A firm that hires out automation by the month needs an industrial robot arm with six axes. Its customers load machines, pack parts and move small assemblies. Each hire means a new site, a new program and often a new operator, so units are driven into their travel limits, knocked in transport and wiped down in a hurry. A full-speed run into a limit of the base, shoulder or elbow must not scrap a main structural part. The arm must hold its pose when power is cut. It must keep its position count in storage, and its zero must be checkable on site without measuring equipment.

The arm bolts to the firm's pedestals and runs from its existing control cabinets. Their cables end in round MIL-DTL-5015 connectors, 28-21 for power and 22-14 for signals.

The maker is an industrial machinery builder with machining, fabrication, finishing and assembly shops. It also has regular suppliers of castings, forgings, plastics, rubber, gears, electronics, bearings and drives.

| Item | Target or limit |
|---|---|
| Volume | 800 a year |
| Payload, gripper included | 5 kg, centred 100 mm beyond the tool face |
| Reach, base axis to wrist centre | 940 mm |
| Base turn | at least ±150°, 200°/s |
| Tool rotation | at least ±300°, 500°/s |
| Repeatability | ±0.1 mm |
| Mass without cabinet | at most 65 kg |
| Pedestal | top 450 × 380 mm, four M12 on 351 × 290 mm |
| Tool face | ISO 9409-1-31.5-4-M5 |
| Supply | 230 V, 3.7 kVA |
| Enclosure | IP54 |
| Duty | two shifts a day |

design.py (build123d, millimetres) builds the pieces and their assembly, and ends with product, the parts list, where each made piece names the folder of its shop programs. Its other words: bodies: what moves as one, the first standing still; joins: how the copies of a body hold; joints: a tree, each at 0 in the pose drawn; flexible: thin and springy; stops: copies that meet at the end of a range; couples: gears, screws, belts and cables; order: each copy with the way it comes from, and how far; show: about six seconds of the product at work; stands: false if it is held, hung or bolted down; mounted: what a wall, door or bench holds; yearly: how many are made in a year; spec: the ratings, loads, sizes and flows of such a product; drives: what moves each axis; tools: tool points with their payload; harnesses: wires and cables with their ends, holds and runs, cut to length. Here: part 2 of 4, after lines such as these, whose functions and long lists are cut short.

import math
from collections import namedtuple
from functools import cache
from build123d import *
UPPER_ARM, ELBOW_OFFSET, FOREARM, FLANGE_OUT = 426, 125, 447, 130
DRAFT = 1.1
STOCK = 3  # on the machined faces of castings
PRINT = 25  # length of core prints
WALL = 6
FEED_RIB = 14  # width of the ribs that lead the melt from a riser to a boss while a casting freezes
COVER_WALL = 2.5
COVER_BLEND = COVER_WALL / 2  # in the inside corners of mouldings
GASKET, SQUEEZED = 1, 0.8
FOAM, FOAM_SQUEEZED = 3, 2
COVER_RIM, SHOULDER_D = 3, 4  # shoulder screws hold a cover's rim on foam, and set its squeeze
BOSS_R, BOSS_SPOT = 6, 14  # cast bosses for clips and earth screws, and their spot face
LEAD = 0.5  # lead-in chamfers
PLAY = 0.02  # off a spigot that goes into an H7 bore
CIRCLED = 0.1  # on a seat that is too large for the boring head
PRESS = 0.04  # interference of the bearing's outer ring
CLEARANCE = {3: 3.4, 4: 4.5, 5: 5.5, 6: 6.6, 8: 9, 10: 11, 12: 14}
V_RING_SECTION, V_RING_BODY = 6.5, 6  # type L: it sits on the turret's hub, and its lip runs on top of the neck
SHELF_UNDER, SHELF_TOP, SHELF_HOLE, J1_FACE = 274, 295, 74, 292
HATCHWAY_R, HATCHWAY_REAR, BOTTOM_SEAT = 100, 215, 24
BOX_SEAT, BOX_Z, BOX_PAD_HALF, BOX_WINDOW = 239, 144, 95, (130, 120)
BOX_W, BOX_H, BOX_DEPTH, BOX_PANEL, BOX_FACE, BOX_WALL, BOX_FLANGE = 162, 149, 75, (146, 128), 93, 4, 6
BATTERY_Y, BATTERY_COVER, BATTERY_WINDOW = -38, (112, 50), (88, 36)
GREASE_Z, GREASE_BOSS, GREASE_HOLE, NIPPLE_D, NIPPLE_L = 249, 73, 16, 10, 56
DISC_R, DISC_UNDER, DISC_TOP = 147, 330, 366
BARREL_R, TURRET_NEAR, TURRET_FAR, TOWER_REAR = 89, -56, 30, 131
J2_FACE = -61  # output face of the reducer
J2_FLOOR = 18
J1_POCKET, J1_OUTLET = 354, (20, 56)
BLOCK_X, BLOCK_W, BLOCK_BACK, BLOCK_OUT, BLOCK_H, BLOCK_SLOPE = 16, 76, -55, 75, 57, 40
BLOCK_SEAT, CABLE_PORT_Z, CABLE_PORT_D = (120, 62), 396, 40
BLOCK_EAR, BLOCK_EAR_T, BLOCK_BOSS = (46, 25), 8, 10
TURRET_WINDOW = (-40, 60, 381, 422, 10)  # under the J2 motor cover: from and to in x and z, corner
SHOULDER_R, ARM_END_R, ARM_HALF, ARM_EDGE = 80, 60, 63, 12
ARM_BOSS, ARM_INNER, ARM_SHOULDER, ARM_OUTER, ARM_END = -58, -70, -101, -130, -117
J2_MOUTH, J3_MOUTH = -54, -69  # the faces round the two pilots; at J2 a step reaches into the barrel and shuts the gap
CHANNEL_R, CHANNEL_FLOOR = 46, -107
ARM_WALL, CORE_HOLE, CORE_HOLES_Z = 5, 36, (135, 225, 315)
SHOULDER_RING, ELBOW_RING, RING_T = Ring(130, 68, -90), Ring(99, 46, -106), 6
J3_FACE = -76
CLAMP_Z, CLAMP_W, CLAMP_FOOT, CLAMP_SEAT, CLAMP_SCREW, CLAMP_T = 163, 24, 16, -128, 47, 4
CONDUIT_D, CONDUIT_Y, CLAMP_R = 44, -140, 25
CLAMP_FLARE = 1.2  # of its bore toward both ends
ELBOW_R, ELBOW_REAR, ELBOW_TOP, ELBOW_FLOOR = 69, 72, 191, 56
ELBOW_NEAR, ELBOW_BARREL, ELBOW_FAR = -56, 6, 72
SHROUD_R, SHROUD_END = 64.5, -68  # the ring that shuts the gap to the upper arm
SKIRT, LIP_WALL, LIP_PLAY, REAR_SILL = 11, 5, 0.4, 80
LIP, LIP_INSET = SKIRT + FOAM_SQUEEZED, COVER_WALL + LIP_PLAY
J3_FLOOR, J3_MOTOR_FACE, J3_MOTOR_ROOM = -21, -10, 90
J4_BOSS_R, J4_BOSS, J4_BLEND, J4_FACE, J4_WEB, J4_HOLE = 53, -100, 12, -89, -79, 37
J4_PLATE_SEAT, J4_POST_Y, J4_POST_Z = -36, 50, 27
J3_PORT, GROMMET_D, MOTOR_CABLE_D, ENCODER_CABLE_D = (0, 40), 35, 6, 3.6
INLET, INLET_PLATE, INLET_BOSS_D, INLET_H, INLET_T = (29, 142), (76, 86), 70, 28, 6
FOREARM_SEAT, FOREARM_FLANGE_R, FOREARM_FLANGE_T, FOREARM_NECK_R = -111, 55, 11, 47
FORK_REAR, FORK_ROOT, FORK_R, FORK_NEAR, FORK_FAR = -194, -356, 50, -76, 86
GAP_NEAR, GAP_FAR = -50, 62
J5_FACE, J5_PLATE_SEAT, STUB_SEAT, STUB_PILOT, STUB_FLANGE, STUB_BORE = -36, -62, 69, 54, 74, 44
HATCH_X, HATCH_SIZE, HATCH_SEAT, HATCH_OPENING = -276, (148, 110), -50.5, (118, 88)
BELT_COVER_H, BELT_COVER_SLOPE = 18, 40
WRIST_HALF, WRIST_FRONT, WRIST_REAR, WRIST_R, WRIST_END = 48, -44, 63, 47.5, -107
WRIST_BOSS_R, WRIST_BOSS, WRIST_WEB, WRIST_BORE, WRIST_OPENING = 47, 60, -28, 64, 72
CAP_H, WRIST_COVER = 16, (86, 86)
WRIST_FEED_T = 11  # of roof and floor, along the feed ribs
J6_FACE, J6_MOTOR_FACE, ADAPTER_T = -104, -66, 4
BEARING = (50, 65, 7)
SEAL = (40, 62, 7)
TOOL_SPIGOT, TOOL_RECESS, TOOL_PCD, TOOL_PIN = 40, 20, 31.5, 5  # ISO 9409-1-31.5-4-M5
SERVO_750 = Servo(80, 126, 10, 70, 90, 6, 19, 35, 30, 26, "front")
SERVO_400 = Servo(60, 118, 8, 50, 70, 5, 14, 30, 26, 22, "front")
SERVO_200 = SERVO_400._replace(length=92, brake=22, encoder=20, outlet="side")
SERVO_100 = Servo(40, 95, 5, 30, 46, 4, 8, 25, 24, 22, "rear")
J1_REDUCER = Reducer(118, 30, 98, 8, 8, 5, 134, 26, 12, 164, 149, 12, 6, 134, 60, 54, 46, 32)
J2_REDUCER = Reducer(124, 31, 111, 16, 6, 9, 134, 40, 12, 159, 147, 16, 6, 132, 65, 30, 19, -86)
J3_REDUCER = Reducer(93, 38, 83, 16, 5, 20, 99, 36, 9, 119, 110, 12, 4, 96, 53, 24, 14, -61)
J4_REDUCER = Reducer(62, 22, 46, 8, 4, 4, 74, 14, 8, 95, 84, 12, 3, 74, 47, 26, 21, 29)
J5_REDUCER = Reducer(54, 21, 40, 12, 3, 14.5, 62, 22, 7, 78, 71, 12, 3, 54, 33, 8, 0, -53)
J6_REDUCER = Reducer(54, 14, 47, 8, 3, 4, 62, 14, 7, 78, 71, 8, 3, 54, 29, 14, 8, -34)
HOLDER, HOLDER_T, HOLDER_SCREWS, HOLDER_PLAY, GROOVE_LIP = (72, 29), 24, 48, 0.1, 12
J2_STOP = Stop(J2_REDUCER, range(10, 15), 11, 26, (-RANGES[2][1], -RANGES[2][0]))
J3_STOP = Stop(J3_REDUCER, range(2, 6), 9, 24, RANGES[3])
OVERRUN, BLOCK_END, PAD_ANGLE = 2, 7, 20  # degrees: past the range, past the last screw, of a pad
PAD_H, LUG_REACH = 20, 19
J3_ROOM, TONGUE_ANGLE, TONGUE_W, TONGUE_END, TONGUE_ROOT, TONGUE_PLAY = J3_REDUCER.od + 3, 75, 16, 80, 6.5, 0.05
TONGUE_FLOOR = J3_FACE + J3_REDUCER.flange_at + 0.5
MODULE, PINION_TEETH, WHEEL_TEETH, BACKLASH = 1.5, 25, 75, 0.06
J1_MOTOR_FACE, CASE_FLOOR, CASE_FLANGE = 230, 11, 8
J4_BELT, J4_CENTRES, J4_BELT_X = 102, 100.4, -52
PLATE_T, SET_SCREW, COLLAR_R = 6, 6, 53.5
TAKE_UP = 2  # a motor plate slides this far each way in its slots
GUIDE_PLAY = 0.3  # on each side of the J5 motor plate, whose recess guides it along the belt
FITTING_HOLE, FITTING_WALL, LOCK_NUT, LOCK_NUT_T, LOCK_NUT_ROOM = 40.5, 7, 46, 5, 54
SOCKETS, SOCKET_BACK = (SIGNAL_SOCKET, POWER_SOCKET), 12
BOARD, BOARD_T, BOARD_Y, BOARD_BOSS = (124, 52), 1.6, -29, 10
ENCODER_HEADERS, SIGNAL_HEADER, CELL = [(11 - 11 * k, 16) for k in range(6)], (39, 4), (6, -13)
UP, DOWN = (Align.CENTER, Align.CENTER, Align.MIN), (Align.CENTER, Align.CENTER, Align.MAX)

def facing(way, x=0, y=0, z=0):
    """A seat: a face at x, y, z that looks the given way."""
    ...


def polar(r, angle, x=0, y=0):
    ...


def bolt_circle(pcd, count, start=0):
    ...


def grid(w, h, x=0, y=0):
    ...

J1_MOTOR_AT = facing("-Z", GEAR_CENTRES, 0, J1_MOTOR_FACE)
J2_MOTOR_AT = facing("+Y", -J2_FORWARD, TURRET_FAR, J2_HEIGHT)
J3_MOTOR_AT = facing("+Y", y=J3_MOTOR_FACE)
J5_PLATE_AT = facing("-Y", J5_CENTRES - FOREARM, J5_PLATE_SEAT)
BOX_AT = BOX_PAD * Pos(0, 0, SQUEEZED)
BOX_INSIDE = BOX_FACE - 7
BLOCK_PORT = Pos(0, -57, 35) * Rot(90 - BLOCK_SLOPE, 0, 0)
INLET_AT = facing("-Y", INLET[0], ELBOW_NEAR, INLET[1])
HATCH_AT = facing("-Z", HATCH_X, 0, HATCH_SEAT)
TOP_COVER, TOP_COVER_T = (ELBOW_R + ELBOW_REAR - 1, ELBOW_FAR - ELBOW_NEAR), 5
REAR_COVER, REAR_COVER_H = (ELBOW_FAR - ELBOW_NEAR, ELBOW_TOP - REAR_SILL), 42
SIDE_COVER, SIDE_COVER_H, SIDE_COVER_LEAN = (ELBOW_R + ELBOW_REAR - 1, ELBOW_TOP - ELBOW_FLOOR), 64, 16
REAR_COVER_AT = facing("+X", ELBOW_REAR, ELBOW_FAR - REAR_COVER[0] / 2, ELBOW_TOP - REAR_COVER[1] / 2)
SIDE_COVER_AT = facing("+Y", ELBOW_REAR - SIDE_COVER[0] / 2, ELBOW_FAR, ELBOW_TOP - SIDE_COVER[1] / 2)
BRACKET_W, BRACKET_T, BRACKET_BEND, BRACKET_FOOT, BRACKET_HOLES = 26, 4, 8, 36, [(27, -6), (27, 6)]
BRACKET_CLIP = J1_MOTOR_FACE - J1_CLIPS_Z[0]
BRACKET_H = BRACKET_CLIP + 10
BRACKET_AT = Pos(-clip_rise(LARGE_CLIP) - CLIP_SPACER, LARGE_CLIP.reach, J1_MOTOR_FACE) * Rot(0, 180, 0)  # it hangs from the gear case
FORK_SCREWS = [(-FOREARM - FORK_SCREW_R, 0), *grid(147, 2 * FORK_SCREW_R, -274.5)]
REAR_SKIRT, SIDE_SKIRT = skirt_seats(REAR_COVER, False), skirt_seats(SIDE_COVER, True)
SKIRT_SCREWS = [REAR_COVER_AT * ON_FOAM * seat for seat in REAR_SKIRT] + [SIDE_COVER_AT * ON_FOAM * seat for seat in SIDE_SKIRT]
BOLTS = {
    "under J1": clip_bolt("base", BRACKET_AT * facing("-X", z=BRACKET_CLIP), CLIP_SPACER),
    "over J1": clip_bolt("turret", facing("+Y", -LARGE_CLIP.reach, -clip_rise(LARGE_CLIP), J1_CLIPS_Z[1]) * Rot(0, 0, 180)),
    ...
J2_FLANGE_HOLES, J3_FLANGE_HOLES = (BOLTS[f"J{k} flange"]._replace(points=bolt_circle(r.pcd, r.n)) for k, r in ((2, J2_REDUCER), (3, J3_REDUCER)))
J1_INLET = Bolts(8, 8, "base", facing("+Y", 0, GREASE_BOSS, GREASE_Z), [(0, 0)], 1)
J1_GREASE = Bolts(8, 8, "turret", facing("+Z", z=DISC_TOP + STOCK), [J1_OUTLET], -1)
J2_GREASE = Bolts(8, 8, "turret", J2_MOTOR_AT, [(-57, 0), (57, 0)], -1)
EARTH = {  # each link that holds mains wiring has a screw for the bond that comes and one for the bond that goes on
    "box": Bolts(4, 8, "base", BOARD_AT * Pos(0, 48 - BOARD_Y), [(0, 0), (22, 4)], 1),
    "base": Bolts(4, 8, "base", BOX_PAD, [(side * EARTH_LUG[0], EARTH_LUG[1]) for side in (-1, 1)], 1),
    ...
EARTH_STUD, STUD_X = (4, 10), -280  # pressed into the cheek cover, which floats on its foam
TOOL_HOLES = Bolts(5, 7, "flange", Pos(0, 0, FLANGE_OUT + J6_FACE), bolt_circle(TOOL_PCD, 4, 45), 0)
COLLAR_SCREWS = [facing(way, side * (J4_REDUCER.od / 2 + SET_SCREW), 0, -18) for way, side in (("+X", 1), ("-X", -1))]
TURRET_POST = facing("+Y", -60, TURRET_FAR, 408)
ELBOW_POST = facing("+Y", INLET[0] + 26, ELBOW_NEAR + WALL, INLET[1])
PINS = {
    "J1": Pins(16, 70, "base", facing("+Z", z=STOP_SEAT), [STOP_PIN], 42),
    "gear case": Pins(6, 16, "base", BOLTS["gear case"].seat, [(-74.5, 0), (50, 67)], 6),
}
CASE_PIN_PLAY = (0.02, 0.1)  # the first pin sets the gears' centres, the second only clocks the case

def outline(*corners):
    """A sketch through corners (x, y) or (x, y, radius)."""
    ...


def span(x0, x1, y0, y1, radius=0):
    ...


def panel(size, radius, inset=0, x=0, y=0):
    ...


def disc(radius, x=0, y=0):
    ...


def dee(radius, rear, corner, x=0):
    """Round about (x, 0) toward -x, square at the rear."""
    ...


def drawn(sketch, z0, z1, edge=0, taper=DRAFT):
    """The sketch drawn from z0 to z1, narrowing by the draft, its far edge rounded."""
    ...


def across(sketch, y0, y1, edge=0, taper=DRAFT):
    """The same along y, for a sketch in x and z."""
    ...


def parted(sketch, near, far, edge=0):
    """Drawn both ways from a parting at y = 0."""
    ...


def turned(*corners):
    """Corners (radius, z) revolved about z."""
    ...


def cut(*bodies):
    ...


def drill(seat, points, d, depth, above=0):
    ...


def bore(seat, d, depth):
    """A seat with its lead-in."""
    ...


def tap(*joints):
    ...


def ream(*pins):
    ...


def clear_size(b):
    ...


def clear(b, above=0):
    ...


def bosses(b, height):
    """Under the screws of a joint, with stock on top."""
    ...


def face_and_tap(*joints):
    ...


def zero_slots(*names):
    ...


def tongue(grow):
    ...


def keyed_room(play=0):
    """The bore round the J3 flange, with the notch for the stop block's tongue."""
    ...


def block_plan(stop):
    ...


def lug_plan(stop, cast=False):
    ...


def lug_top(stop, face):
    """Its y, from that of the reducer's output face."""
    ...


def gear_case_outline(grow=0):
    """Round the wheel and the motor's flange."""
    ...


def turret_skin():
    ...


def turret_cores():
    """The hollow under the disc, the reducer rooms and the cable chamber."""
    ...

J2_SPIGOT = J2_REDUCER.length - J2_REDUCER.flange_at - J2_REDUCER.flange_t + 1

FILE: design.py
def make_turret():
    seat = BOLTS["J2 flange"].seat
    with BuildPart() as turret:
        add(turret_skin())
        cut(turret_cores())
        split(bisect_by=Plane.XY.offset(DISC_UNDER))
        cut(across(span(-160, 160, DISC_TOP + 8, 620), TURRET_FAR, TURRET_FAR + 10, taper=0))
        cut(across(panel(BLOCK_SEAT, 11, 0, BLOCK_X, DISC_TOP + BLOCK_SEAT[1] / 2), BLOCK_BACK, -160, taper=0))
        bore(facing("-Z", z=DISC_UNDER), J1_REDUCER.back + CIRCLED, J1_POCKET - DISC_UNDER)
        cut(turned(*grid(6, V_RING_BODY, J1_REDUCER.od / 2 + 3, DISC_UNDER + V_RING_BODY / 2)))
        bore(facing("-Z", z=J1_POCKET), SEAL[1], SEAL[2] + 1)
        drill(facing("-Z", z=J1_POCKET), [(0, 0)], 46, 14)
        drill(seat, [(0, 0)], J2_REDUCER.od + 2, 0, above=50)
        bore(seat, J2_REDUCER.back + CIRCLED, J2_SPIGOT)
        bore(J2_MOTOR_AT, SERVO_750.spigot, 13)
        drill(facing("-Y", y=BLOCK_BACK), [(BLOCK_X, CABLE_PORT_Z)], CABLE_PORT_D, 9)
        cut(across(span(*TURRET_WINDOW), TURRET_FAR - WALL - 3, TURRET_FAR, taper=0))
        drill(TURRET_POST, [(0, 0)], 4, WALL)
        drill(J2_GREASE.seat, J2_GREASE.points, J2_GREASE.m, TURRET_FAR - J2_FLOOR)
        drill(J1_GREASE.seat, J1_GREASE.points, J1_GREASE.m, DISC_TOP + STOCK - J1_POCKET, above=1)
        tap(J2_FLANGE_HOLES, *[BOLTS[name] for name in ("J1 flange", "J2 motor", "J2 cover", "block", "block ear")])
        face_and_tap(BOLTS["over J1"], EARTH["turret"])
        zero_slots("J1 turret", "J2 turret")
    return turret.part


# ---- Upper arm

ArmEnd = namedtuple("ArmEnd", "z radius mouth face ring stop")
ARM_ENDS = ArmEnd(0, SHOULDER_R, J2_MOUTH, J2_FACE, SHOULDER_RING, J2_STOP), ArmEnd(UPPER_ARM, ARM_END_R, J3_MOUTH, J3_FACE, ELBOW_RING, J3_STOP)
STEP_R = (J2_REDUCER.pcd + J2_STOP.width) / 2


def arm_face(inset=0):
    """All that lies inside the arm's outer face, which rises from the shoulder and eases toward the elbow."""
    side = outline((0, -100), (ARM_SHOULDER, -100), (ARM_SHOULDER, 45, 90), (ARM_OUTER, 130, 90), (ARM_OUTER, 385, 200), (ARM_END + 3, 500), (0, 500))
    return Pos(0, inset, 0) * facing("+X") * drawn(side, -100, 100, taper=0)


def arm_channel(grow=0):
    return Pos(0, CHANNEL_FLOOR - CHANNEL_R, 0) * Rot(0, 0, -90) * turned((0, 20), (CHANNEL_R + grow, 20), (CHANNEL_R + grow, UPPER_ARM - 24), (0, UPPER_ARM - 24))


@cache
def arm_skin():
    with BuildSketch() as plan:
        with BuildLine():
            root = (ARM_HALF, math.sqrt(SHOULDER_R ** 2 - ARM_HALF ** 2))
            lean = math.degrees(math.atan2(ARM_HALF, UPPER_ARM - root[1]) - math.asin(ARM_END_R / math.hypot(ARM_HALF, UPPER_ARM - root[1])))
            top = polar(ARM_END_R, lean, 0, UPPER_ARM)
            ThreePointArc((-root[0], root[1]), (0, -SHOULDER_R), root)
            Line(root, top)
            ThreePointArc(top, (0, UPPER_ARM + ARM_END_R), (-top[0], top[1]))
            Line((-top[0], top[1]), (-root[0], root[1]))
        make_face()
        fillet(plan.vertices().group_by(Axis.Y)[0], 110)
    with BuildPart() as skin:
        add(across(plan.sketch, ARM_INNER, ARM_OUTER - 10))
        add(arm_face(), mode=Mode.INTERSECT)
        fillet([e for e in skin.edges() if e.bounding_box().max.Y < ARM_INNER - 20], ARM_EDGE)
        for end in ARM_ENDS:
            add(across(disc(end.radius, 0, end.z), ARM_INNER, end.mouth + STOCK))
            add(Pos(0, 0, end.z) * across(lug_plan(end.stop, cast=True), end.mouth + STOCK, lug_top(end.stop, end.face) + 2))
        cut(arm_channel())
    return skin.part


@cache
def arm_cores():
    """The hollow of the closed box section, with three prints through its inner wall, and the pockets in the bosses."""
    wall, z0, z1 = ARM_INNER - ARM_WALL, SHOULDER_R - 4, UPPER_ARM - ARM_END_R
    with BuildPart() as core:
        plan = outline((ARM_WALL - ARM_HALF, z0, 20), (ARM_HALF - ARM_WALL, z0, 20), (ARM_END_R - ARM_WALL, z1, 20), (ARM_WALL - ARM_END_R, z1, 20))
        add(across(plan, wall, ARM_OUTER - 5) & arm_face(ARM_WALL))
        fillet([e for e in core.edges() if e.bounding_box().max.Y < wall - 10 and (abs(e.center().X) > 30 or not z0 + 5 < e.center().Z < z1 - 5)], ARM_EDGE - ARM_WALL)
        fillet(core.faces().sort_by(Axis.Y)[-1].edges(), 4)
        cut(arm_channel(ARM_WALL), BOLTS["clamp"].seat * drawn(dee(BOSS_R + 1, ARM_HALF, 1, CLAMP_SCREW), 0, -21, taper=3))
        for z in CORE_HOLES_Z:
            add([across(disc(CORE_HOLE / 2, 0, z), ARM_INNER, y) for y in (wall - 1, ARM_INNER + PRINT)])
        for mouth, top, floor in ((disc(47), J2_MOUTH, SHOULDER_RING.seat + WALL), (disc(J3_REDUCER.out_d / 2 - 2, 0, UPPER_ARM), J3_MOUTH, J3_FACE + STOCK)):
            add(across(mouth, top + STOCK, floor, 3, taper=3))
            add(across(mouth, top + STOCK, top + PRINT))
        add(across(disc(34, 0, UPPER_ARM), J3_FACE + STOCK, ELBOW_RING.seat + WALL, 4, taper=3))
    return core.part


def make_upper_arm():
    with BuildPart() as arm:
        add(arm_skin())
        cut(arm_cores())
        cut(facing("+Y") * turned((STEP_R, ARM_BOSS), (SHOULDER_R + 1, ARM_BOSS), (SHOULDER_R + 1, 0), (STEP_R, 0)))
        for z, radius, mouth, face, ring, stop in ARM_ENDS:
            cut(Pos(0, 0, z) * (across(disc(radius + 1), mouth, 0, taper=0) - across(lug_plan(stop), mouth, lug_top(stop, face), taper=0)))
            bore(facing("+Y", 0, mouth, z), stop.reducer.out_d, mouth - face)
            hub, rim = ring.bore / 2 - 0.5, ring.od / 2 + 0.5
            cut(facing("-Y", 0, ring.seat, z) * turned((0, RING_T - 1), (hub, RING_T - 1), (hub, 0), (rim, 0), (rim, 40), (0, 40)))
        cut(across(span(0, 80, CLAMP_Z - CLAMP_FOOT / 2 - 0.3, CLAMP_Z + CLAMP_FOOT / 2 + 0.3), CLAMP_SEAT, ARM_OUTER - 5, taper=0))
        clear(BOLTS["J2 output"])
        clear(BOLTS["J3 output"])
        tap(BOLTS["clamp"])
        zero_slots("J2 arm", "J3 arm")
    return arm.part


# ---- Elbow housing

def elbow_side(rear, top):
    with BuildSketch() as sketch:
        with BuildLine():
            ThreePointArc((-ELBOW_R, 0), (0, -ELBOW_R), polar(ELBOW_R, -8))
            Polyline(polar(ELBOW_R, -8), (rear, 38), (rear, top), (-ELBOW_R, top), (-ELBOW_R, 0))
        make_face()
    return sketch.sketch


def lip(size):
    """The spigot that a moulded cover slips over."""
    return panel(size, 6, LIP_INSET)


def window(size):
    return panel(size, 6, LIP_INSET + LIP_WALL)


@cache
def elbow_skin():
    rear, top = ELBOW_REAR + STOCK, ELBOW_TOP + STOCK
    with BuildPart() as skin:
        add(across(elbow_side(rear, top), 0, ELBOW_NEAR - 2))
        add(across(elbow_side(rear, top), 0, ELBOW_BARREL))
        add(across(span(-ELBOW_R, rear, ELBOW_FLOOR - 1, top), 0, ELBOW_FAR + LIP + 2))
        blend = outline((0, 30), (ELBOW_BARREL, 30), (ELBOW_BARREL, ELBOW_FLOOR, 16), (30, ELBOW_FLOOR + 0.5), (30, ELBOW_FLOOR + 2), (0, ELBOW_FLOOR + 2))
        add(facing("+X") * drawn(blend, -90, 90, taper=0) & across(elbow_side(rear, top), 0, 40))
        add(parted(span(0, rear + LIP, REAR_SILL - 1, top - 2), ELBOW_NEAR, ELBOW_FAR))
        add(across(disc(SHROUD_R + 2), ELBOW_NEAR, SHROUD_END - 2))
        flare = J4_BOSS_R + J4_BLEND + 1
        boss = turned((0, 60), (flare, 60), (flare, ELBOW_R - 1.5), (J4_BOSS_R, ELBOW_R - 1.5, J4_BLEND), (J4_BOSS_R, 2 - J4_BOSS), (0, 5 - J4_BOSS))
        add(facing("-X", 0, 0, ELBOW_OFFSET) * boss & across(span(-120, 0, 0, top), ELBOW_NEAR - 2, ELBOW_FAR, taper=0))
    return skin.part


@cache
def elbow_cores():
    """The motor room with its three windows, and the rooms of the two reducers."""
    inset = LIP_INSET + LIP_WALL
    with BuildPart() as core:
        add(parted(span(WALL - 1 - ELBOW_R, ELBOW_REAR - WALL + 1, ELBOW_FLOOR + WALL - 1, ELBOW_TOP - WALL, 5), ELBOW_NEAR + WALL, ELBOW_FAR - WALL, 3))
        cut(across(disc(ELBOW_R - 1), ELBOW_NEAR, ELBOW_BARREL, 3))
        cut(across(tongue(WALL), ELBOW_NEAR, TONGUE_FLOOR + WALL, 3))
        add(SIDE_COVER_AT * drawn(window(SIDE_COVER), -WALL - 4, LIP + PRINT))
        add(parted(span(0, ELBOW_REAR + LIP + PRINT, REAR_SILL + inset, ELBOW_TOP - inset, 6), ELBOW_NEAR + inset, ELBOW_FAR - inset, 4))
        add(parted(span(-46, 50, 150, ELBOW_TOP + PRINT, 10), -40, 56, 8))
        for y, z in BOLTS["J4 plate"].points:
            cut(BOLTS["J4 plate"].seat * drawn(disc(7, y, z), -32, 2))
        cut(*bosses(BOLTS["behind J4"], 60), *bosses(EARTH["elbow"], 10))
        x, y, _ = BOLTS["behind J4"].seat.position
        cut(drawn(span(x - FEED_RIB / 2, x + FEED_RIB / 2, -FEED_RIB, y + 3, 4), ELBOW_FLOOR, ELBOW_FLOOR + FEED_RIB, 3))
        web, r = J4_REDUCER.out_pcd / 2, J4_REDUCER.body / 2 - 2
        add(facing("-X", 0, 0, ELBOW_OFFSET) * turned(
            (0, 50), (web + 18, 50), (web + 18, -J4_WEB, 4), (web + 5, -J4_WEB), (web + 4, -J4_WEB - 2), (J4_HOLE / 2 - STOCK, -J4_WEB - 2),
            (J4_HOLE / 2 - STOCK, 5 - J4_FACE), (r, 5 - J4_FACE), (r, PRINT - J4_BOSS), (0, PRINT + 5 - J4_BOSS)))
        back, spigot, room = J3_REDUCER.back / 2 - STOCK, SERVO_400.spigot / 2 - STOCK, J3_MOTOR_ROOM / 2 - STOCK
        mouth, seat = J3_REDUCER.od / 2 - 1.5, BOLTS["J3 flange"].seat.position.Y
        add(facing("+Y") * turned(
            (0, SHROUD_END - PRINT), (mouth - 1, SHROUD_END - PRINT), (mouth, seat - STOCK, 2), (back, seat - STOCK), (back, J3_FLOOR - 2, 2), (spigot, J3_FLOOR - 2),
            (spigot, J3_MOTOR_FACE + 2), (room, J3_MOTOR_FACE + 2, 2), (room - 1, ELBOW_BARREL + PRINT), (0, ELBOW_BARREL + PRINT)))
    return core.part


def make_elbow_housing():
    j4 = facing("-X", J4_BOSS, 0, ELBOW_OFFSET)
    with BuildPart() as elbow:
        add(elbow_skin())
        cut(elbow_cores())
        kept = drawn(span(-120, ELBOW_REAR, ELBOW_NEAR, ELBOW_FAR), -80, ELBOW_TOP, taper=0) + across(disc(SHROUD_R), ELBOW_NEAR, SHROUD_END, taper=0)
        add(kept + REAR_COVER_AT * drawn(lip(REAR_COVER), 0, LIP, taper=0) + SIDE_COVER_AT * drawn(lip(SIDE_COVER), 0, LIP, taper=0), mode=Mode.INTERSECT)
        seat = BOLTS["J3 flange"].seat
        drill(seat, [(0, 0)], J3_ROOM, 0, above=40)
        cut(across(keyed_room(), TONGUE_FLOOR, SHROUD_END, taper=0))
        bore(seat, J3_REDUCER.back, J3_FLOOR - seat.position.Y)
        drill(J3_MOTOR_AT, [(0, 0)], J3_MOTOR_ROOM, 0, above=20)
        bore(J3_MOTOR_AT, SERVO_400.spigot, 13)
        drill(j4, [(0, 0)], 2 * J4_BOSS_R + 4, 0, above=8)
        drill(j4, [(0, 0)], J4_REDUCER.od - 3, J4_FACE - J4_BOSS - 3)
        bore(facing("-X", J4_FACE - 3, 0, ELBOW_OFFSET), J4_REDUCER.out_d, 3)
        drill(j4, [(0, 0)], J4_HOLE, 26)
        drill(facing("-X", J4_WEB, 0, ELBOW_OFFSET), [(0, 0)], J4_REDUCER.out_pcd + 11, 4)
        drill(BOLTS["J4 plate"].seat, BOLTS["J4 plate"].points, 16, 0, above=3)
        drill(INLET_AT, [(0, 0)], CABLE_PORT_D, WALL + 1)
        drill(facing("-Z", *J3_PORT, ELBOW_FLOOR - 2), [(0, 0)], GROMMET_D, 12)
        drill(ELBOW_POST, [(0, 0)], 4, WALL)
        clear(BOLTS["J4 output"])
        tap(J3_FLANGE_HOLES, *[BOLTS[name] for name in ("J3 motor", "inlet", "top cover", "J4 plate")])
        for seat in SKIRT_SCREWS:
            drill(seat, [(0, 0)], 4, 10)
        face_and_tap(BOLTS["behind J4"], EARTH["elbow"])
        zero_slots("J3 elbow", "J4 elbow")
    return elbow.part


# ---- Forearm

def fork_side(inset=0):
    return dee(FORK_R - inset, FORK_REAR - inset, 5, -FOREARM)


@cache
def forearm_skin():
    flange = FOREARM_FLANGE_T - FOREARM_SEAT
    with BuildPart() as skin:
        add(parted(fork_side(), FORK_NEAR - 2, FORK_FAR + 2))
        add(facing("-X") * turned((0, -FOREARM_SEAT - 5), (FOREARM_FLANGE_R, -FOREARM_SEAT - 2), (FOREARM_FLANGE_R, flange, 3),
                                  (FOREARM_NECK_R, flange, 3), (FOREARM_NECK_R, 4 - FORK_REAR), (0, 4 - FORK_REAR)))
        add(parted(panel((HATCH_SIZE[0] + 2, 10), 0, 0, HATCH_X, HATCH_SEAT + 2), -HATCH_SIZE[1] / 2, HATCH_SIZE[1] / 2))
        cut(across(dee(FORK_R - 11, FORK_REAR - 8, 8, -FOREARM), FORK_NEAR - 2, J5_PLATE_SEAT - 1.5, 3, taper=3))  # belt room
        cut(across(span(-402, -367, -33, 33, 8), J5_PLATE_SEAT - 2, GAP_NEAR - 8, 2, taper=3))
        way = across(dee(FORK_R - WALL, FORK_REAR - WALL, 8, -FOREARM), FORK_FAR + 2, STUB_SEAT + 1, 2, taper=2)
        cut(way - [across(disc(5.5, x, z), STUB_SEAT, FORK_FAR + 3) for x, z in FORK_SCREWS])  # cable way
        add(bosses(BOLTS["cheek"], 7) + bosses(BOLTS["cheek signal"], 7))
    return skin.part


@cache
def forearm_cores():
    """The gap of the fork, and the motor room with the neck and the hatchway."""
    r = J4_REDUCER.back / 2 - STOCK
    with BuildPart() as core:
        add(parted(span(FORK_ROOT + 5, FORK_REAR - 5, 5 - FORK_R, FORK_R - 5, 6), GAP_NEAR - 4, GAP_FAR + 2, 3))
        cut(*bosses(BOLTS["before J4"], 11), *bosses(EARTH["forearm"], 11))
        add(parted(span(HATCH_X - HATCH_OPENING[0] / 2, HATCH_X + HATCH_OPENING[0] / 2, HATCH_SEAT - PRINT, 0, 10), -HATCH_OPENING[1] / 2, HATCH_OPENING[1] / 2, 8))
        add(facing("-X") * turned((0, -FOREARM_SEAT - PRINT - 5), (r, -FOREARM_SEAT - PRINT), (r, 16 - FOREARM_SEAT),
                                  (FOREARM_NECK_R - 5, 20 - FOREARM_SEAT, 3), (FOREARM_NECK_R - 5, 15 - FORK_REAR), (0, 15 - FORK_REAR)))
        add(parted(span(-FOREARM - FORK_R - PRINT, FORK_ROOT, -FORK_R - PRINT, FORK_R + PRINT, 8), GAP_NEAR, GAP_FAR, 5))
    return core.part


J5_PLATE_ROOM = (-362, -214, 34)  # from, to, half width
J5_WINDOW, CHEEK_WINDOW = (-339, -290, 23), (-344, -264, 28)


def make_forearm():
    with BuildPart() as fork:
        add(forearm_skin())
        cut(forearm_cores())
        add(drawn(span(-520, FOREARM_SEAT, FORK_NEAR, FORK_FAR), -70, 70, taper=0), mode=Mode.INTERSECT)
        cut(HATCH_AT * drawn(panel(HATCH_SIZE, 0, -4), 0, 6, taper=0))
        bore(facing("+X", FOREARM_SEAT), J4_REDUCER.back, 20)
        cut(across(span(*J5_PLATE_ROOM[:2], -J5_PLATE_ROOM[2], J5_PLATE_ROOM[2], 7), J5_PLATE_SEAT, FORK_NEAR, taper=0))
        cut(across(span(*J5_WINDOW[:2], -J5_WINDOW[2], J5_WINDOW[2], 7), J5_PLATE_SEAT, GAP_NEAR, taper=0))
        cut(across(span(*CHEEK_WINDOW[:2], -CHEEK_WINDOW[2], CHEEK_WINDOW[2], 12), GAP_FAR, FORK_FAR, taper=0))
        drill(BOLTS["J5 flange"].seat, [(0, 0)], J5_REDUCER.od + 1, 0, above=20)
        bore(BOLTS["J5 flange"].seat, J5_REDUCER.body, 10)
        drill(BOLTS["stub"].seat, [(0, 0)], STUB_FLANGE + 1, 0, above=5)
        bore(BOLTS["stub"].seat, STUB_PILOT, 9)
        drill(BOLTS["J5 draw"].seat * Pos(0, 0, BOLTS["J5 draw"].grip), [(0, 0)], CLEARANCE[3], 20)
        drill(BOLTS["J5 draw"].seat * Pos(0, 0, BOLTS["J5 draw"].grip), [(0, 0)], 8, 0, above=5)
        face_and_tap(BOLTS["before J4"], BOLTS["cheek"], BOLTS["cheek signal"], EARTH["forearm"])
        zero_slots("J4 forearm", "J5 forearm")
        tap(*[BOLTS[name] for name in ("J4 flange", "J5 flange", "J5 plate", "stub", "belt cover", "cheek cover", "hatch")])
    return fork.part


# ---- Wrist body

@cache
def wrist_skin():
    with BuildPart() as skin:
        add(parted(span(WRIST_FRONT, WRIST_REAR + STOCK, -WRIST_HALF - 0.5, WRIST_HALF + 0.5, 4), -WRIST_HALF, WRIST_HALF, 2))
        add(facing("-X") * Rot(0, 0, 45) * turned((0, 30), (WRIST_R, 30), (WRIST_R, 2 - WRIST_END), (0, 5 - WRIST_END)))
        add(parted(disc(WRIST_BOSS_R), -20, WRIST_BOSS + 2))
    return skin.part


@cache
def wrist_cores():
    """The room of the J6 motor, open at both ends."""
    r, seat = J6_REDUCER.od / 2 - STOCK, -BOLTS["J6 flange"].seat.position.X + STOCK
    with BuildPart() as core:
        add(parted(span(WRIST_FRONT + 5, WRIST_REAR - WALL, 4 - WRIST_HALF, WRIST_HALF - 4, 5), 5 - WRIST_HALF, WRIST_HALF - 5, 3))
        add(facing("-X") * turned((0, -WRIST_REAR - PRINT - 5), (WRIST_OPENING / 2, -WRIST_REAR - PRINT), (WRIST_OPENING / 2, 30),
                                  (WRIST_R - 5.5, 30), (WRIST_R - 5.5, seat - 15, 3), (WRIST_BORE / 2, seat - 15), (WRIST_BORE / 2, seat), (r, seat),
                                  (r, PRINT - WRIST_END), (0, PRINT + 5 - WRIST_END)))
        cut(across(disc(J5_REDUCER.out_d / 2 + WALL), -WRIST_HALF, WRIST_WEB + 1.5, 3, taper=3))
        add(across(disc(BEARING[0] / 2 + 2), 30, WRIST_BOSS + PRINT))
        for b, turn in ((BOLTS["wrist"], 0), (BOLTS["wrist signal"], 45), (EARTH["wrist"], -90)):  # ribs from the roof and the floor
            cut(b.seat * Pos(*b.points[0]) * Rot(0, 0, turn) * (drawn(dee(BOSS_R + 0.3, 24, 1), -1 - FEED_RIB, -1) + drawn(disc(BOSS_R), -2, 2)))
        for b, side in ((BOLTS["wrist"], 1), (BOLTS["wrist signal"], -1)):
            x, y, _ = b.seat.position
            cut(drawn(span(x - FEED_RIB - 2, x - 2, -WRIST_HALF, y), side * WRIST_HALF, side * (WRIST_HALF - WRIST_FEED_T), 2))
    return core.part

def make_wrist_body():
    with BuildPart() as wrist:
        add(wrist_skin())
        cut(wrist_cores())
        add(drawn(span(WRIST_END, WRIST_REAR, -70, WRIST_BOSS), -70, 70, taper=0), mode=Mode.INTERSECT)
        bore(facing("-X", WRIST_END), J6_REDUCER.od, BOLTS["J6 flange"].seat.position.X - WRIST_END)
        bore(facing("-Y", y=-WRIST_HALF), J5_REDUCER.out_d, WRIST_HALF + J5_FACE)
        bore(facing("+Y", y=WRIST_BOSS), BEARING[1] - PRESS, BEARING[2] + 1)
        drill(facing("+Y", y=WRIST_BOSS), [(0, 0)], BEARING[1] - 4, 20)
        drill(facing("+Y", y=WRIST_WEB), [(0, 0)], J5_REDUCER.out_pcd + 8, 0, above=3)
        clear(BOLTS["J5 output"])
        tap(BOLTS["J6 flange"], BOLTS["end cap"], BOLTS["wrist cover"])
        face_and_tap(BOLTS["wrist"], BOLTS["wrist signal"], EARTH["wrist"])
        zero_slots("J5 wrist", "J6 wrist")
    return wrist.part


# ---- Small castings

def spot_face(b):
    drill(b.seat * Pos(0, 0, b.grip), b.points, 2 * b.m, 0, above=3)


def own(name):
    """A screwed joint as seen from the piece that lies on its seat."""
    return BOLTS[name]._replace(seat=Location())


def gear_case_skin():
    top = SHELF_UNDER + STOCK
    with BuildPart() as skin:
        add(drawn(gear_case_outline(), top, J1_MOTOR_FACE - 2))
        add(drawn(gear_case_outline(15), top, SHELF_UNDER - CASE_FLANGE - 2, 1))
        fillet(skin.faces().filter_by(Plane.XY).sort_by(Axis.Z)[1].inner_wires()[0].edges(), 2)
        add(drawn(span(-10, 10, 55, GREASE_BOSS + 0.3, 3), SHELF_UNDER - CASE_FLANGE, J1_MOTOR_FACE - 2))
    return skin.part


def gear_case_core():
    mouth, top = gear_case_outline(-5), SHELF_UNDER + STOCK
    pad = BRACKET_AT * drawn(span(19, 50, -14, 14, 6), -CASE_FLOOR, -17, 2)  # keeps the bracket's holes out of the grease
    return drawn(mouth, top, J1_MOTOR_FACE + CASE_FLOOR + 2, 3) - pad + drawn(mouth, top, top + PRINT)


def make_gear_case():
    floor = Pos(0, 0, J1_MOTOR_FACE + CASE_FLOOR)
    with BuildPart() as case:
        add(gear_case_skin())
        cut(gear_case_core())
        add(drawn(disc(200), J1_MOTOR_FACE, SHELF_UNDER, taper=0), mode=Mode.INTERSECT)
        bore(J1_MOTOR_AT, SERVO_750.spigot, CASE_FLOOR + 3)
        drill(floor, [(0, 0)], SEAL[0] + 8, 0, above=3)
        bore(floor, SEAL[0], CASE_FLOOR)
        spot_face(BOLTS["gear case"])
        clear(BOLTS["gear case"])
        drill(J1_MOTOR_AT, BOLTS["J1 motor"].points, SERVO_750.m, CASE_FLOOR + 2)
        drill(J1_INLET.seat, J1_INLET.points, J1_INLET.m, 14, above=1)
        tap(BOLTS["bracket"])
        for point, play in zip(PINS["gear case"].points, CASE_PIN_PLAY):
            drill(PINS["gear case"].seat, [point], PINS["gear case"].d + play, 0, above=CASE_FLANGE + 3)
    return case.part


def connector_box_skin():
    with BuildPart() as skin:
        add(drawn(panel((BOX_W, BOX_H), 7), -2, BOX_DEPTH, 3))
        add(drawn(panel(BOX_PANEL, 7), BOX_DEPTH - 5, BOX_FACE + 2))
        add(drawn(panel((2 * BOX_PAD_HALF, BOX_H - 16), 6), -2, BOX_FLANGE + 1))
        fillet(skin.faces().filter_by(Plane.XY).sort_by(Axis.Z)[-2].inner_wires()[0].edges(), 2)
    return skin.part


BOX_BOSSES = (BOLTS["board"], EARTH["box"])


def connector_box_core():
    mouth = panel((BOX_W, BOX_H), 5, BOX_WALL)
    with BuildPart() as core:
        add(drawn(mouth, -2, BOX_DEPTH - BOX_WALL, 2))
        add(drawn(panel(BOX_PANEL, 4, BOX_WALL), BOX_DEPTH - 6, BOX_INSIDE, 2))
        add(drawn(mouth, -2, -2 * PRINT))
        for b in map(in_box, BOX_BOSSES):
            cut(*[b.seat * drawn(disc(b.m + 2.3, x, y), -BOARD_BOSS - 1, 2, taper=3) for x, y in b.points])
    return core.part


def in_box(b):
    return b._replace(seat=BOX_AT.inverse() * b.seat)


def make_connector_box():
    with BuildPart() as box:
        add(connector_box_skin())
        cut(connector_box_core())
        add(drawn(disc(200), 0, BOX_FACE, taper=0), mode=Mode.INTERSECT)
        for socket in SOCKETS:
            drill(Pos(0, 0, BOX_FACE), [socket.at], socket.hole, 9)
        cut(in_box(BOLTS["battery cover"]).seat * drawn(panel(BATTERY_WINDOW, 9), -9, 0, taper=0))
        spot_face(own("box"))
        clear(own("box"))
        tap(in_box(BOLTS["sockets"]), in_box(BOLTS["battery cover"]))
        face_and_tap(*map(in_box, BOX_BOSSES))
    return box.part


def under_slope(depth):
    return BLOCK_PORT * drawn(span(-90, 90, -90, 90), -depth, -120, taper=0)


def conduit_block_skin():
    with BuildPart() as skin:
        add(across(span(-BLOCK_W / 2 - 1, BLOCK_W / 2 + 1, -STOCK, BLOCK_H + 1, 3), 2, -BLOCK_OUT) & under_slope(-2))
        add(across(span(-52, 52, -STOCK, 7.5), 2, -56))
        add(across(span(30, BLOCK_EAR[0] + 7, 3, BLOCK_EAR[1] + 8, 3), 2, -BLOCK_EAR_T - 2))  # its screw draws the port's face tight
    return skin.part


EAR_HOLE = BOLTS["block ear"]._replace(seat=facing("-Y"))


def fitting_hole(seat):
    """Plain, with a face for the lock nut behind it."""
    drill(seat, [(0, 0)], FITTING_HOLE, FITTING_WALL)
    drill(seat * Pos(0, 0, -FITTING_WALL), [(0, 0)], LOCK_NUT_ROOM, LOCK_NUT_T + 1)


def conduit_block_core():
    mouth = span(4 - BLOCK_W / 2, BLOCK_W / 2 - 4, 4, BLOCK_H - 4, 4)
    return (across(mouth, 2, 5 - BLOCK_OUT) & under_slope(FITTING_WALL + 2)) + across(mouth, 2, 2 * PRINT)


def make_conduit_block():
    with BuildPart() as block:
        add(conduit_block_skin())
        cut(conduit_block_core())
        add(drawn(span(-60, 60, -90, 0), 0, 70, taper=0), mode=Mode.INTERSECT)
        split(bisect_by=Plane(BLOCK_PORT), keep=Keep.BOTTOM)
        fitting_hole(BLOCK_PORT)
        for b in (own("block"), EAR_HOLE):
            spot_face(b)
            clear(b)
    return block.part


def conduit_flange_skin():
    with BuildPart() as skin:
        add(drawn(panel(INLET_PLATE, 3), -2, INLET_T + 1))
        add(turned((0, 0), (INLET_BOSS_D / 2 + 2.5, 0), (INLET_BOSS_D / 2 + 2.5, INLET_T + 1), (INLET_BOSS_D / 2, INLET_T + 1, 2),
                   (INLET_BOSS_D / 2 - 1, INLET_H + 2, 7), (0, INLET_H + 2)))
    return skin.part


def conduit_flange_core():
    mouth = disc(INLET_BOSS_D / 2 - 6)
    return drawn(mouth, -2, INLET_H - FITTING_WALL - 2, 2, taper=3) + drawn(mouth, -2, -PRINT)


def make_conduit_flange():
    with BuildPart() as flange:
        add(conduit_flange_skin())
        cut(conduit_flange_core())
        add(drawn(disc(80), 0, INLET_H, taper=0), mode=Mode.INTERSECT)
        fitting_hole(Pos(0, 0, INLET_H))
        spot_face(own("inlet"))
        clear(own("inlet"))
    return flange.part


# ---- Moulded covers

def slip_cover(size, depth, skirt, lean=0):
    """With lean, its lower side slopes in above the skirt."""
    def shell(inset):
        w, h, top = size[0] / 2 - inset, size[1] / 2 - inset, depth - FOAM_SQUEEZED - inset
        levels = [(z, z * math.tan(math.radians(DRAFT)), max(z - SKIRT, 0) * math.tan(math.radians(lean))) for z in ((0, SKIRT, top) if lean else (0, top))]
        with BuildPart() as body:
            loft([Pos(0, 0, z) * span(d - w, w - d, d - h, h - d - slope, 6 + COVER_WALL - inset - d) for z, d, slope in levels], ruled=True)
            fillet(body.faces().sort_by(Axis.Z)[-1].edges(), 4 - inset)
        return body.part

    with BuildPart() as cover:
        add(shell(0))
        cut(shell(COVER_WALL))
        for seat in skirt:
            drill(seat, [(0, 0)], CLEARANCE[4], 4, above=1)
    return cover.part


def make_elbow_rear_cover():
    return slip_cover(REAR_COVER, REAR_COVER_H, REAR_SKIRT)


def make_j4_motor_cover():
    return slip_cover(SIDE_COVER, SIDE_COVER_H, SIDE_SKIRT, SIDE_COVER_LEAN)


J2_COVER_RIM = [(-64, -64, 24), (64, -64, 24), (64, 66, 8), (128, 72, 8), (128, 134.5, 8), (-38, 134.5, 8), (-42, 78, 20), (-64, 58, 10)]


def make_j2_motor_cover():
    def shell(inset):
        top = SERVO_750.length + 5 - FOAM_SQUEEZED - inset
        motor = drawn(panel((103, 103), 10 - inset, inset), 0, top, 5 - inset)
        duct = drawn(span(inset - 34, 34 - inset, 20, 75 - inset, 9 - inset), 0, top - 11, 5 - inset)
        root = drawn(span(inset - 24, 33 - inset, 40, 132 - inset, 9 - inset), 0, 48 - inset, 6 - inset)
        lid = drawn(span(0, 114 - inset, 82 + inset, 131.5 - inset, 9 - inset), 0, 10 - inset, 4 - inset)  # over the turret's window
        return motor, duct, root, lid

    with BuildPart() as cover:
        hood, *steps = shell(0)
        add(hood)
        for step in steps:
            add(step)
            fillet([e for e in cover.edges(Select.NEW) if e.center().Z > 1], COVER_WALL)
        add(drawn(outline(*J2_COVER_RIM), 0, COVER_RIM))
        fillet(cover.faces().filter_by(Plane.XY).sort_by(Axis.Z)[1].inner_wires()[0].edges(), COVER_BLEND)
        cut(*shell(COVER_WALL))
        clear(own("J2 cover"))
    return cover.part


def make_belt_cover():
    skirt = BOLTS["belt cover"].grip

    def shell(inset, top):
        lean = (top - skirt) * math.tan(math.radians(BELT_COVER_SLOPE))
        with BuildPart() as body:
            loft([Pos(0, 0, z) * fork_side(1.5 + inset + step) for z, step in ((0, 0), (skirt, 0.1), (top, lean))], ruled=True)
        return body.part

    with BuildPart() as hollow:
        add(shell(COVER_WALL + 0.5, BELT_COVER_H - COVER_WALL))
        fillet([e for e in hollow.edges() if e.center().Z > 1 and e.bounding_box().size.Z < 0.1], COVER_WALL)
        cut([drawn(disc(7.2, x, y), BELT_COVER_H, -1) for x, y in FORK_SCREWS])
        fillet([e for e in hollow.edges(Select.NEW) if e.center().Z > 0.5], COVER_BLEND)
    with BuildPart() as cover:
        add(shell(0, BELT_COVER_H))
        cut(hollow.part)
        cut(*[drawn(disc(4.8, x, y), BELT_COVER_H, skirt) for x, y in FORK_SCREWS])
        clear(own("belt cover"))
    return cover.part


def make_forearm_hatch():
    with BuildPart() as hatch:
        add(drawn(panel(HATCH_SIZE, 4), 0, COVER_RIM))
        add(drawn(panel(HATCH_SIZE, 8, 10), 0, 8, 2, taper=15))
        cut(drawn(panel(HATCH_SIZE, 8 - COVER_WALL, 10 + COVER_WALL), 0, 8 - COVER_WALL, 1, taper=15))
        clear(own("hatch"))
    return hatch.part


def clamp_screw_way():
    r = CLEARANCE[BOLTS["clamp"].m] / 2
    return Pos(CLAMP_SCREW, 0) * turned((0, 0), (r, 0), (r, CLAMP_T), (4.8, CLAMP_T), (6, 2 * CONDUIT_D), (0, 2 * CONDUIT_D))


def make_conduit_clamp():
    """A closed eye on a braced foot. Its bore flares toward both ends, so that the corrugations glide through, straight or aslant."""
    centre, outer, tip, half = CLAMP_SEAT - CONDUIT_Y, CLAMP_R + CLAMP_T, CLAMP_SCREW + CLAMP_FOOT / 2, CLAMP_W / 2
    with BuildSketch() as side:
        with BuildLine():
            crown, root = polar(outer, 56, 0, centre), (math.sqrt(outer ** 2 - centre ** 2), 0)
            ThreePointArc(crown, (-outer, centre), root)
            Polyline(root, (tip, 0), (tip, CLAMP_T), crown)
        make_face()
    with BuildSketch() as throat:
        with BuildLine():
            mouths = (CLAMP_R + CLAMP_FLARE, -half), (CLAMP_R + CLAMP_FLARE, half)
            ThreePointArc(mouths[0], (CLAMP_R, 0), mouths[1])
            Polyline(mouths[1], (0, half), (0, -half), mouths[0])
        make_face()
    plan = [(-outer - 1, half), (outer + 1, half), (CLAMP_SCREW - 9, CLAMP_FOOT / 2), (tip + 1, CLAMP_FOOT / 2)]
    with BuildSketch() as hollow:
        add(outline((0, CLAMP_T), (tip - 4, CLAMP_T), (crown[0] - 4, crown[1])))
        add(disc(outer - 1, 0, centre), mode=Mode.SUBTRACT)
        fillet(hollow.vertices(), 0.8)
    with BuildPart() as clamp:
        add(parted(side.sketch, -half, half))
        revolve(Pos(0, 0, centre) * throat.sketch, Axis((0, 0, centre), (0, 1, 0)), mode=Mode.SUBTRACT)
        fillet([e for e in clamp.edges().filter_by(GeomType.CIRCLE) if abs(e.radius - CLAMP_R - CLAMP_FLARE) < 0.01], 2)
        add(drawn(outline(*plan, *[(x, -y) for x, y in plan[::-1]]), -outer, 2 * outer, taper=0), mode=Mode.INTERSECT)
        cut(across(hollow.sketch, -half, 0), across(hollow.sketch, half, 0), clamp_screw_way())
    return clamp.part


# ---- Plates and sheet

def flat_cover(sketch, name):
    with BuildPart() as cover:
        extrude(sketch, amount=BOLTS[name].grip, dir=(0, 0, 1))
        clear(own(name))
    return cover.part


def make_elbow_top_cover():
    return flat_cover(panel(TOP_COVER, 4), "top cover")


def make_cheek_cover():
    with BuildPart() as cover:
        add(flat_cover(fork_side(1), "cheek cover"))
        drill(Pos(0, 0, COVER_RIM), [(STUD_X, 0)], EARTH_STUD[0], COVER_RIM)
    return cover.part


def make_battery_cover():
    return flat_cover(panel(BATTERY_COVER, 6), "battery cover")


def make_wrist_cover():
    return flat_cover(panel(WRIST_COVER, 6), "wrist cover")


def make_bottom_cover():
    return flat_cover(dee(HATCHWAY_R + 12, HATCHWAY_REAR + 12, 22), "bottom cover")


def make_cable_bracket():
    t = BRACKET_T
    with BuildPart() as bracket:
        side = outline((0, BRACKET_H), (0, 0, BRACKET_BEND + t), (BRACKET_FOOT, 0), (BRACKET_FOOT, t), (t, t, BRACKET_BEND), (t, BRACKET_H))
        add(across(side, -BRACKET_W / 2, BRACKET_W / 2, taper=0))
        drill(Pos(0, 0, t), BRACKET_HOLES, CLEARANCE[4], t)
        drill(facing("+X", t), [(0, BRACKET_CLIP)], BOLTS["under J1"].m, t)
    return bracket.part


def motor_plate(sketch, servo, slots, m):
    """The motor slides with it to tighten the belt."""
    with BuildPart() as plate:
        with BuildSketch():
            add(sketch)
            Circle(servo.spigot / 2 + 0.15, mode=Mode.SUBTRACT)
            with Locations(*slots):
                SlotCenterToCenter(2 * TAKE_UP, CLEARANCE[m], mode=Mode.SUBTRACT)
        extrude(amount=PLATE_T)
        drill(Pos(0, 0, PLATE_T), bolt_circle(servo.pcd, 4, 45), servo.m, PLATE_T)
    return plate.part


def make_j4_motor_plate():
    return motor_plate(span(-62, 31, -36, 36, 4), SERVO_200, [(J4_POST_Y - J4_CENTRES, z) for _, z in BOLTS["J4 plate"].points], 5)


# Tapped deep enough for the draw screw with the plate at the tight end of its slots
DRAW_HOLE = BOLTS["J5 draw"]._replace(seat=J5_PLATE_AT.inverse() * BOLTS["J5 draw"].seat, grip=BOLTS["J5 draw"].grip - TAKE_UP)


def make_j5_motor_plate():
    half = J5_PLATE_ROOM[2] - GUIDE_PLAY
    with BuildPart() as plate:
        add(motor_plate(span(-39, DRAW_HOLE.seat.position.X, -half, half, 7), SERVO_100, BOLTS["J5 plate"].points, 4))
        tap(DRAW_HOLE)
    return plate.part


def make_encoder_board():
    with BuildPart() as board:
        Box(*BOARD, BOARD_T, align=UP)
        drill(Pos(0, 0, BOARD_T), BOLTS["board"].points, 3.2, BOARD_T)
        drill(Pos(*CELL, BOARD_T), grid(46.5, 12)[::2], 2.65, BOARD_T)  # pegs of the cell holder, which faces the battery cover
    return board.part


# ---- Gaskets: the corners (x, y, radius) of the outside and of the opening, by the screwed joint that they seal

def rounded(size, radius):
    return [(x, y, radius) for x, y in grid(*size)]


def round_ended(radius, rear, corner, x=0):
    return [(x - radius, -radius, radius - 1), (rear, -radius, corner), (rear, radius, corner), (x - radius, radius, radius - 1)]


FORK_GASKET = round_ended(FORK_R - 2, FORK_REAR - 2, 5, -FOREARM), round_ended(FORK_R - 10, FORK_REAR - 8, 8, -FOREARM)
GASKETS = {
    "bottom cover": (round_ended(HATCHWAY_R + 11, HATCHWAY_REAR + 11, 22), round_ended(HATCHWAY_R, HATCHWAY_REAR, 16)),
    "box": (rounded((2 * BOX_PAD_HALF, BOX_H), 18), rounded(BOX_WINDOW, 12)),
    "battery cover": (rounded(BATTERY_COVER, 6), rounded(BATTERY_WINDOW, 9)),
    "top cover": (rounded(TOP_COVER, 4), rounded((100, 100), 10)),
    "J2 cover": (J2_COVER_RIM, [(-49, -49, 7), (49, -49, 7), (49, 49, 7), (31, 49, 3), (31, 85, 3), (111, 85, 7), (111, 129, 7), (-22, 129, 7), (-31, 49, 3), (-49, 49, 7)]),
    "belt cover": FORK_GASKET,
    "cheek cover": FORK_GASKET,
    "hatch": (rounded(HATCH_SIZE, 4), rounded(HATCH_OPENING, 10)),
    "wrist cover": (rounded(WRIST_COVER, 6), rounded((WRIST_OPENING, WRIST_OPENING), 30)),
}


def gasket_size(name):
    """Free and squeezed: foam under the long and the moulded covers, nitrile under the stiff ones."""
    return (FOAM, FOAM_SQUEEZED) if BOLTS[name].shouldered else (GASKET, SQUEEZED)


def make_gasket(name):
    outside, opening = GASKETS[name]
    with BuildPart() as gasket:
        with BuildSketch():
            add(outline(*outside))
            add(outline(*opening), mode=Mode.SUBTRACT)
            with Locations(*BOLTS[name].points):
                Circle(clear_size(BOLTS[name]) / 2, mode=Mode.SUBTRACT)
        extrude(amount=gasket_size(name)[0])
    return gasket.part


def foam_corners(size):
    return rounded(size, 6 + LIP_INSET), rounded([side - 2 * LIP_INSET for side in size], 6)


def foam_seal(size):
    """Lies round the lip, under the rim of a slip cover."""
    outside, opening = foam_corners(size)
    with BuildPart() as seal:
        extrude(outline(*outside) - outline(*opening), amount=FOAM, dir=(0, 0, 1))
    return seal.part


def make_rear_cover_seal():
    return foam_seal(REAR_COVER)


def make_j4_cover_seal():
    return foam_seal(SIDE_COVER)


# ---- End stops

HOLDER_PIN = PINS["J1"]._replace(seat=facing("-Y", 0, -HOLDER[1] / 2, HOLDER_T / 2), points=[(0, 0)])
HOLDER_PLAN = (HOLDER[0], HOLDER[1] - HOLDER_PLAY), 2


def make_j1_stop_holder():
    with BuildPart() as holder:
        extrude(panel(*HOLDER_PLAN), amount=HOLDER_T, dir=(0, 0, 1))
        chamfer(holder.faces().sort_by(Axis.Z)[0].edges(), LEAD)
        clear(own("J1 stop"))
        ream(HOLDER_PIN)
    return holder.part


def stop_holes(stop, name):
    return own(name)._replace(grip=stop.height)


def stop_block(stop, name):
    with BuildPart() as block:
        extrude(block_plan(stop), amount=stop.height, dir=(0, 0, 1))
        clear(stop_holes(stop, name))
    return block.part


def make_j2_stop_block():
    return stop_block(J2_STOP, "J2 stop")


def make_j3_stop_block():
    return stop_block(J3_STOP, "J3 stop")


def pad_radius(stop):
    """To its middle: its corners keep clear of the housing."""
    return stop.reducer.pcd / 2 - 0.3


def stop_pad(stop):
    """A length of strip along y, mitred toward the joint's axis on -x."""
    half, mitre = stop.width / 2, math.tan(math.radians(PAD_ANGLE / 2))
    with BuildPart() as pad:
        extrude(outline(*[(i * half, j * (pad_radius(stop) + i * half) * mitre) for i, j in grid(2, 2)]), amount=PAD_H / 2, both=True)
    return pad.part


@cache
def make_j2_stop_pad():
    return stop_pad(J2_STOP)


@cache
def make_j3_stop_pad():
    return stop_pad(J3_STOP)


# ---- Turned pieces: the outside from the back end to the front, and the bore likewise, as (radius, z)

def bevelled(r0, z0, z1, way=1):
    """A plain diameter with a chamfer at each end; way is -1 in a bore."""
    return [(r0 - way * LEAD, z0), (r0, z0 + LEAD), (r0, z1 - LEAD), (r0 - way * LEAD, z1)]


def lathe(profile):
    return turned(*profile[0], *profile[1][::-1])


def ring_profile(ring):
    return bevelled(ring.od / 2, 0, RING_T), bevelled(ring.bore / 2, 0, RING_T, -1)


def bolt_ring(ring, name):
    with BuildPart() as part:
        add(lathe(ring_profile(ring)))
        clear(own(name)._replace(grip=RING_T))
    return part.part


def make_shoulder_ring():
    return bolt_ring(SHOULDER_RING, "J2 output")


def make_elbow_ring():
    return bolt_ring(ELBOW_RING, "J3 output")


def collar_profile():
    z0, z1 = FOREARM_SEAT - J4_FACE, J4_BOSS - J4_FACE - 1
    return bevelled(COLLAR_R, z0, z1), bevelled(J4_REDUCER.od / 2 + 0.05, z0, z1, -1)


def make_j4_collar():
    with BuildPart() as collar:
        add(lathe(collar_profile()))
        for seat in COLLAR_SCREWS:
            drill(seat, [(0, 0)], 4, 8)
    return collar.part


def j1_tube_profile():
    r, top = SEAL[0] / 2, DISC_TOP - J1_MOTOR_FACE
    press = r + 0.03
    return ([(press - LEAD, 0), (press, 2), (press, CASE_FLOOR), (r + 1, CASE_FLOOR), (r + 1, top - 18), (r, top - 16), (r, top - 2), (r - 0.7, top)],
            bevelled(r - 2, 0, top, -1))


def make_j1_cable_tube():
    return lathe(j1_tube_profile())


def j4_tube_profile():
    r, end, t = J4_REDUCER.bore / 2 - 0.7, -92, BOLTS["J4 tube"].grip
    return ([(r - 0.3, end), (r, end + 1), (r, 0), (20, 0), (20, t)],
            [(r - 0.8, end), (r - 1.4, end + 1), (r - 1.8, end + 4), (r - 1.8, t - 4), (r - 1.2, t - 1.5), (r + 0.4, t)])  # both mouths are flared


def make_j4_cable_tube():
    with BuildPart() as tube:
        add(lathe(j4_tube_profile()))
        clear(own("J4 tube"))
    return tube.part


def stub_profile():  # the bearing floats on its journal
    r, pilot, t = (BEARING[0] - PLAY) / 2, (STUB_PILOT - PLAY) / 2, BOLTS["stub"].grip
    shoulder = WRIST_BOSS - STUB_SEAT
    end = shoulder - BEARING[2] - 1
    return ([(r - LEAD, end), (r, end + LEAD), (r, shoulder), (pilot - LEAD, shoulder), (pilot, shoulder + LEAD), (pilot, 0), (STUB_FLANGE / 2, 0),
             (STUB_FLANGE / 2, t - LEAD), (STUB_FLANGE / 2 - LEAD, t)], bevelled(STUB_BORE / 2, end, t, -1))


def make_j5_stub():
    with BuildPart() as stub:
        add(lathe(stub_profile()))
        clear(own("stub"))
    return stub.part


def bush_profile():  # keeps the wrist's wires off the stub
    r, (_, end), (_, t) = STUB_BORE / 2 + 0.04, stub_profile()[1][0], stub_profile()[1][-1]
    return ([(r - LEAD, end), (r, end + 1.5), (r, t), (r + 3, t), (r + 3, t + 1.5), (r + 2.5, t + 2)],
            [(r - 1.2, end), (r - 2, end + 1.5), (r - 2, t - 1), (r - 1.3, t + 1), (r, t + 2)])


def make_j5_cable_bush():
    return lathe(bush_profile())


def adapter_profile():
    r, end = (J6_REDUCER.od - PLAY) / 2, BOLTS["J6 flange"].seat.position.X - J6_MOTOR_FACE
    spigot, back = SERVO_100.spigot / 2, J6_REDUCER.back / 2
    return ([(30 - LEAD, end), (30, end + LEAD), (30, 0), *bevelled(r, 0, ADAPTER_T)],
            [(spigot + LEAD, end), (spigot, end + LEAD), (spigot, end + 8), (back, end + 8), (back, ADAPTER_T - LEAD), (back + LEAD, ADAPTER_T)])


def make_j6_adapter():
    with BuildPart() as adapter:
        add(lathe(adapter_profile()))
        clear(own("J6 flange")._replace(grip=ADAPTER_T))
        drill(Location(), BOLTS["J6 motor"].points, SERVO_100.m, 15)
    return adapter.part


def end_cap_profile():
    spigot, seat = (J6_REDUCER.od - 2 * PLAY) / 2, CAP_H - 2
    return ([(spigot - LEAD, -3), (spigot, LEAD - 3), (spigot, 0), (WRIST_R - 0.8, 0), (WRIST_R, 0.8), (WRIST_R, CAP_H - LEAD), (WRIST_R - LEAD, CAP_H)],
            [(35, -3), (35, seat - SEAL[2] - 1), (SEAL[1] / 2 + LEAD, seat - SEAL[2] - 1), (SEAL[1] / 2, seat - SEAL[2]), (SEAL[1] / 2, seat),
             (SEAL[0] / 2 + 1, seat), (SEAL[0] / 2 + 1, CAP_H)])


def make_wrist_end_cap():
    with BuildPart() as cap:
        add(lathe(end_cap_profile()))
        clear(own("end cap"))
        drill(Pos(0, 0, CAP_H), BOLTS["end cap"].points, 6, CAP_H - BOLTS["end cap"].grip)
    return cap.part


def tool_flange_profile():
    face, r, t, pilot = FLANGE_OUT + J6_FACE, (TOOL_SPIGOT - PLAY) / 2, BOLTS["tool flange"].grip, J6_REDUCER.out_d / 2
    return ([*bevelled(pilot + 2.5, -2, t), (r, t), (r, face - 1.5), (r - LEAD, face)],
            [(pilot + LEAD, -2), (pilot, LEAD - 2), (pilot, 0), (8, 0), (8, face - 6), (TOOL_RECESS / 2, face - 6), (TOOL_RECESS / 2, face - LEAD), (TOOL_RECESS / 2 + LEAD, face)])


def make_tool_flange():
    with BuildPart() as flange:
        add(lathe(tool_flange_profile()))
        clear(own("tool flange"))
        tap(TOOL_HOLES)
        drill(TOOL_HOLES.seat, [(TOOL_PCD / 2, 0)], TOOL_PIN, 8)
    return flange.part


def gear_teeth(teeth):
    """Involute teeth, 20 degrees, one of them on +x."""
    pitch, pressure = MODULE * teeth / 2, math.radians(20)
    base, root, tip = pitch * math.cos(pressure), pitch - 1.25 * MODULE, pitch + MODULE

    def half(r):
        a = math.acos(min(base / r, 1))
        return math.degrees((math.pi * MODULE / 2 - BACKLASH) / (2 * pitch) + math.tan(pressure) - pressure - math.tan(a) + a)

    low = max(base, root + 0.3)
    with BuildLine() as tooth:
        for side in (-1, 1):
            Line(polar(root, side * half(root)), polar(low, side * half(low)))
            ThreePointArc(*[polar(r, side * half(r)) for r in (low, pitch, tip)])
        Line(polar(tip, -half(tip)), polar(tip, half(tip)))
        Line(polar(root, half(root)), polar(root, 360 / teeth - half(root)))
    with BuildSketch() as sketch:
        make_face([Rot(0, 0, 360 * k / teeth) * edge for k in range(teeth) for edge in tooth.edges()])
    return sketch.sketch


WHEEL_BORE = 48
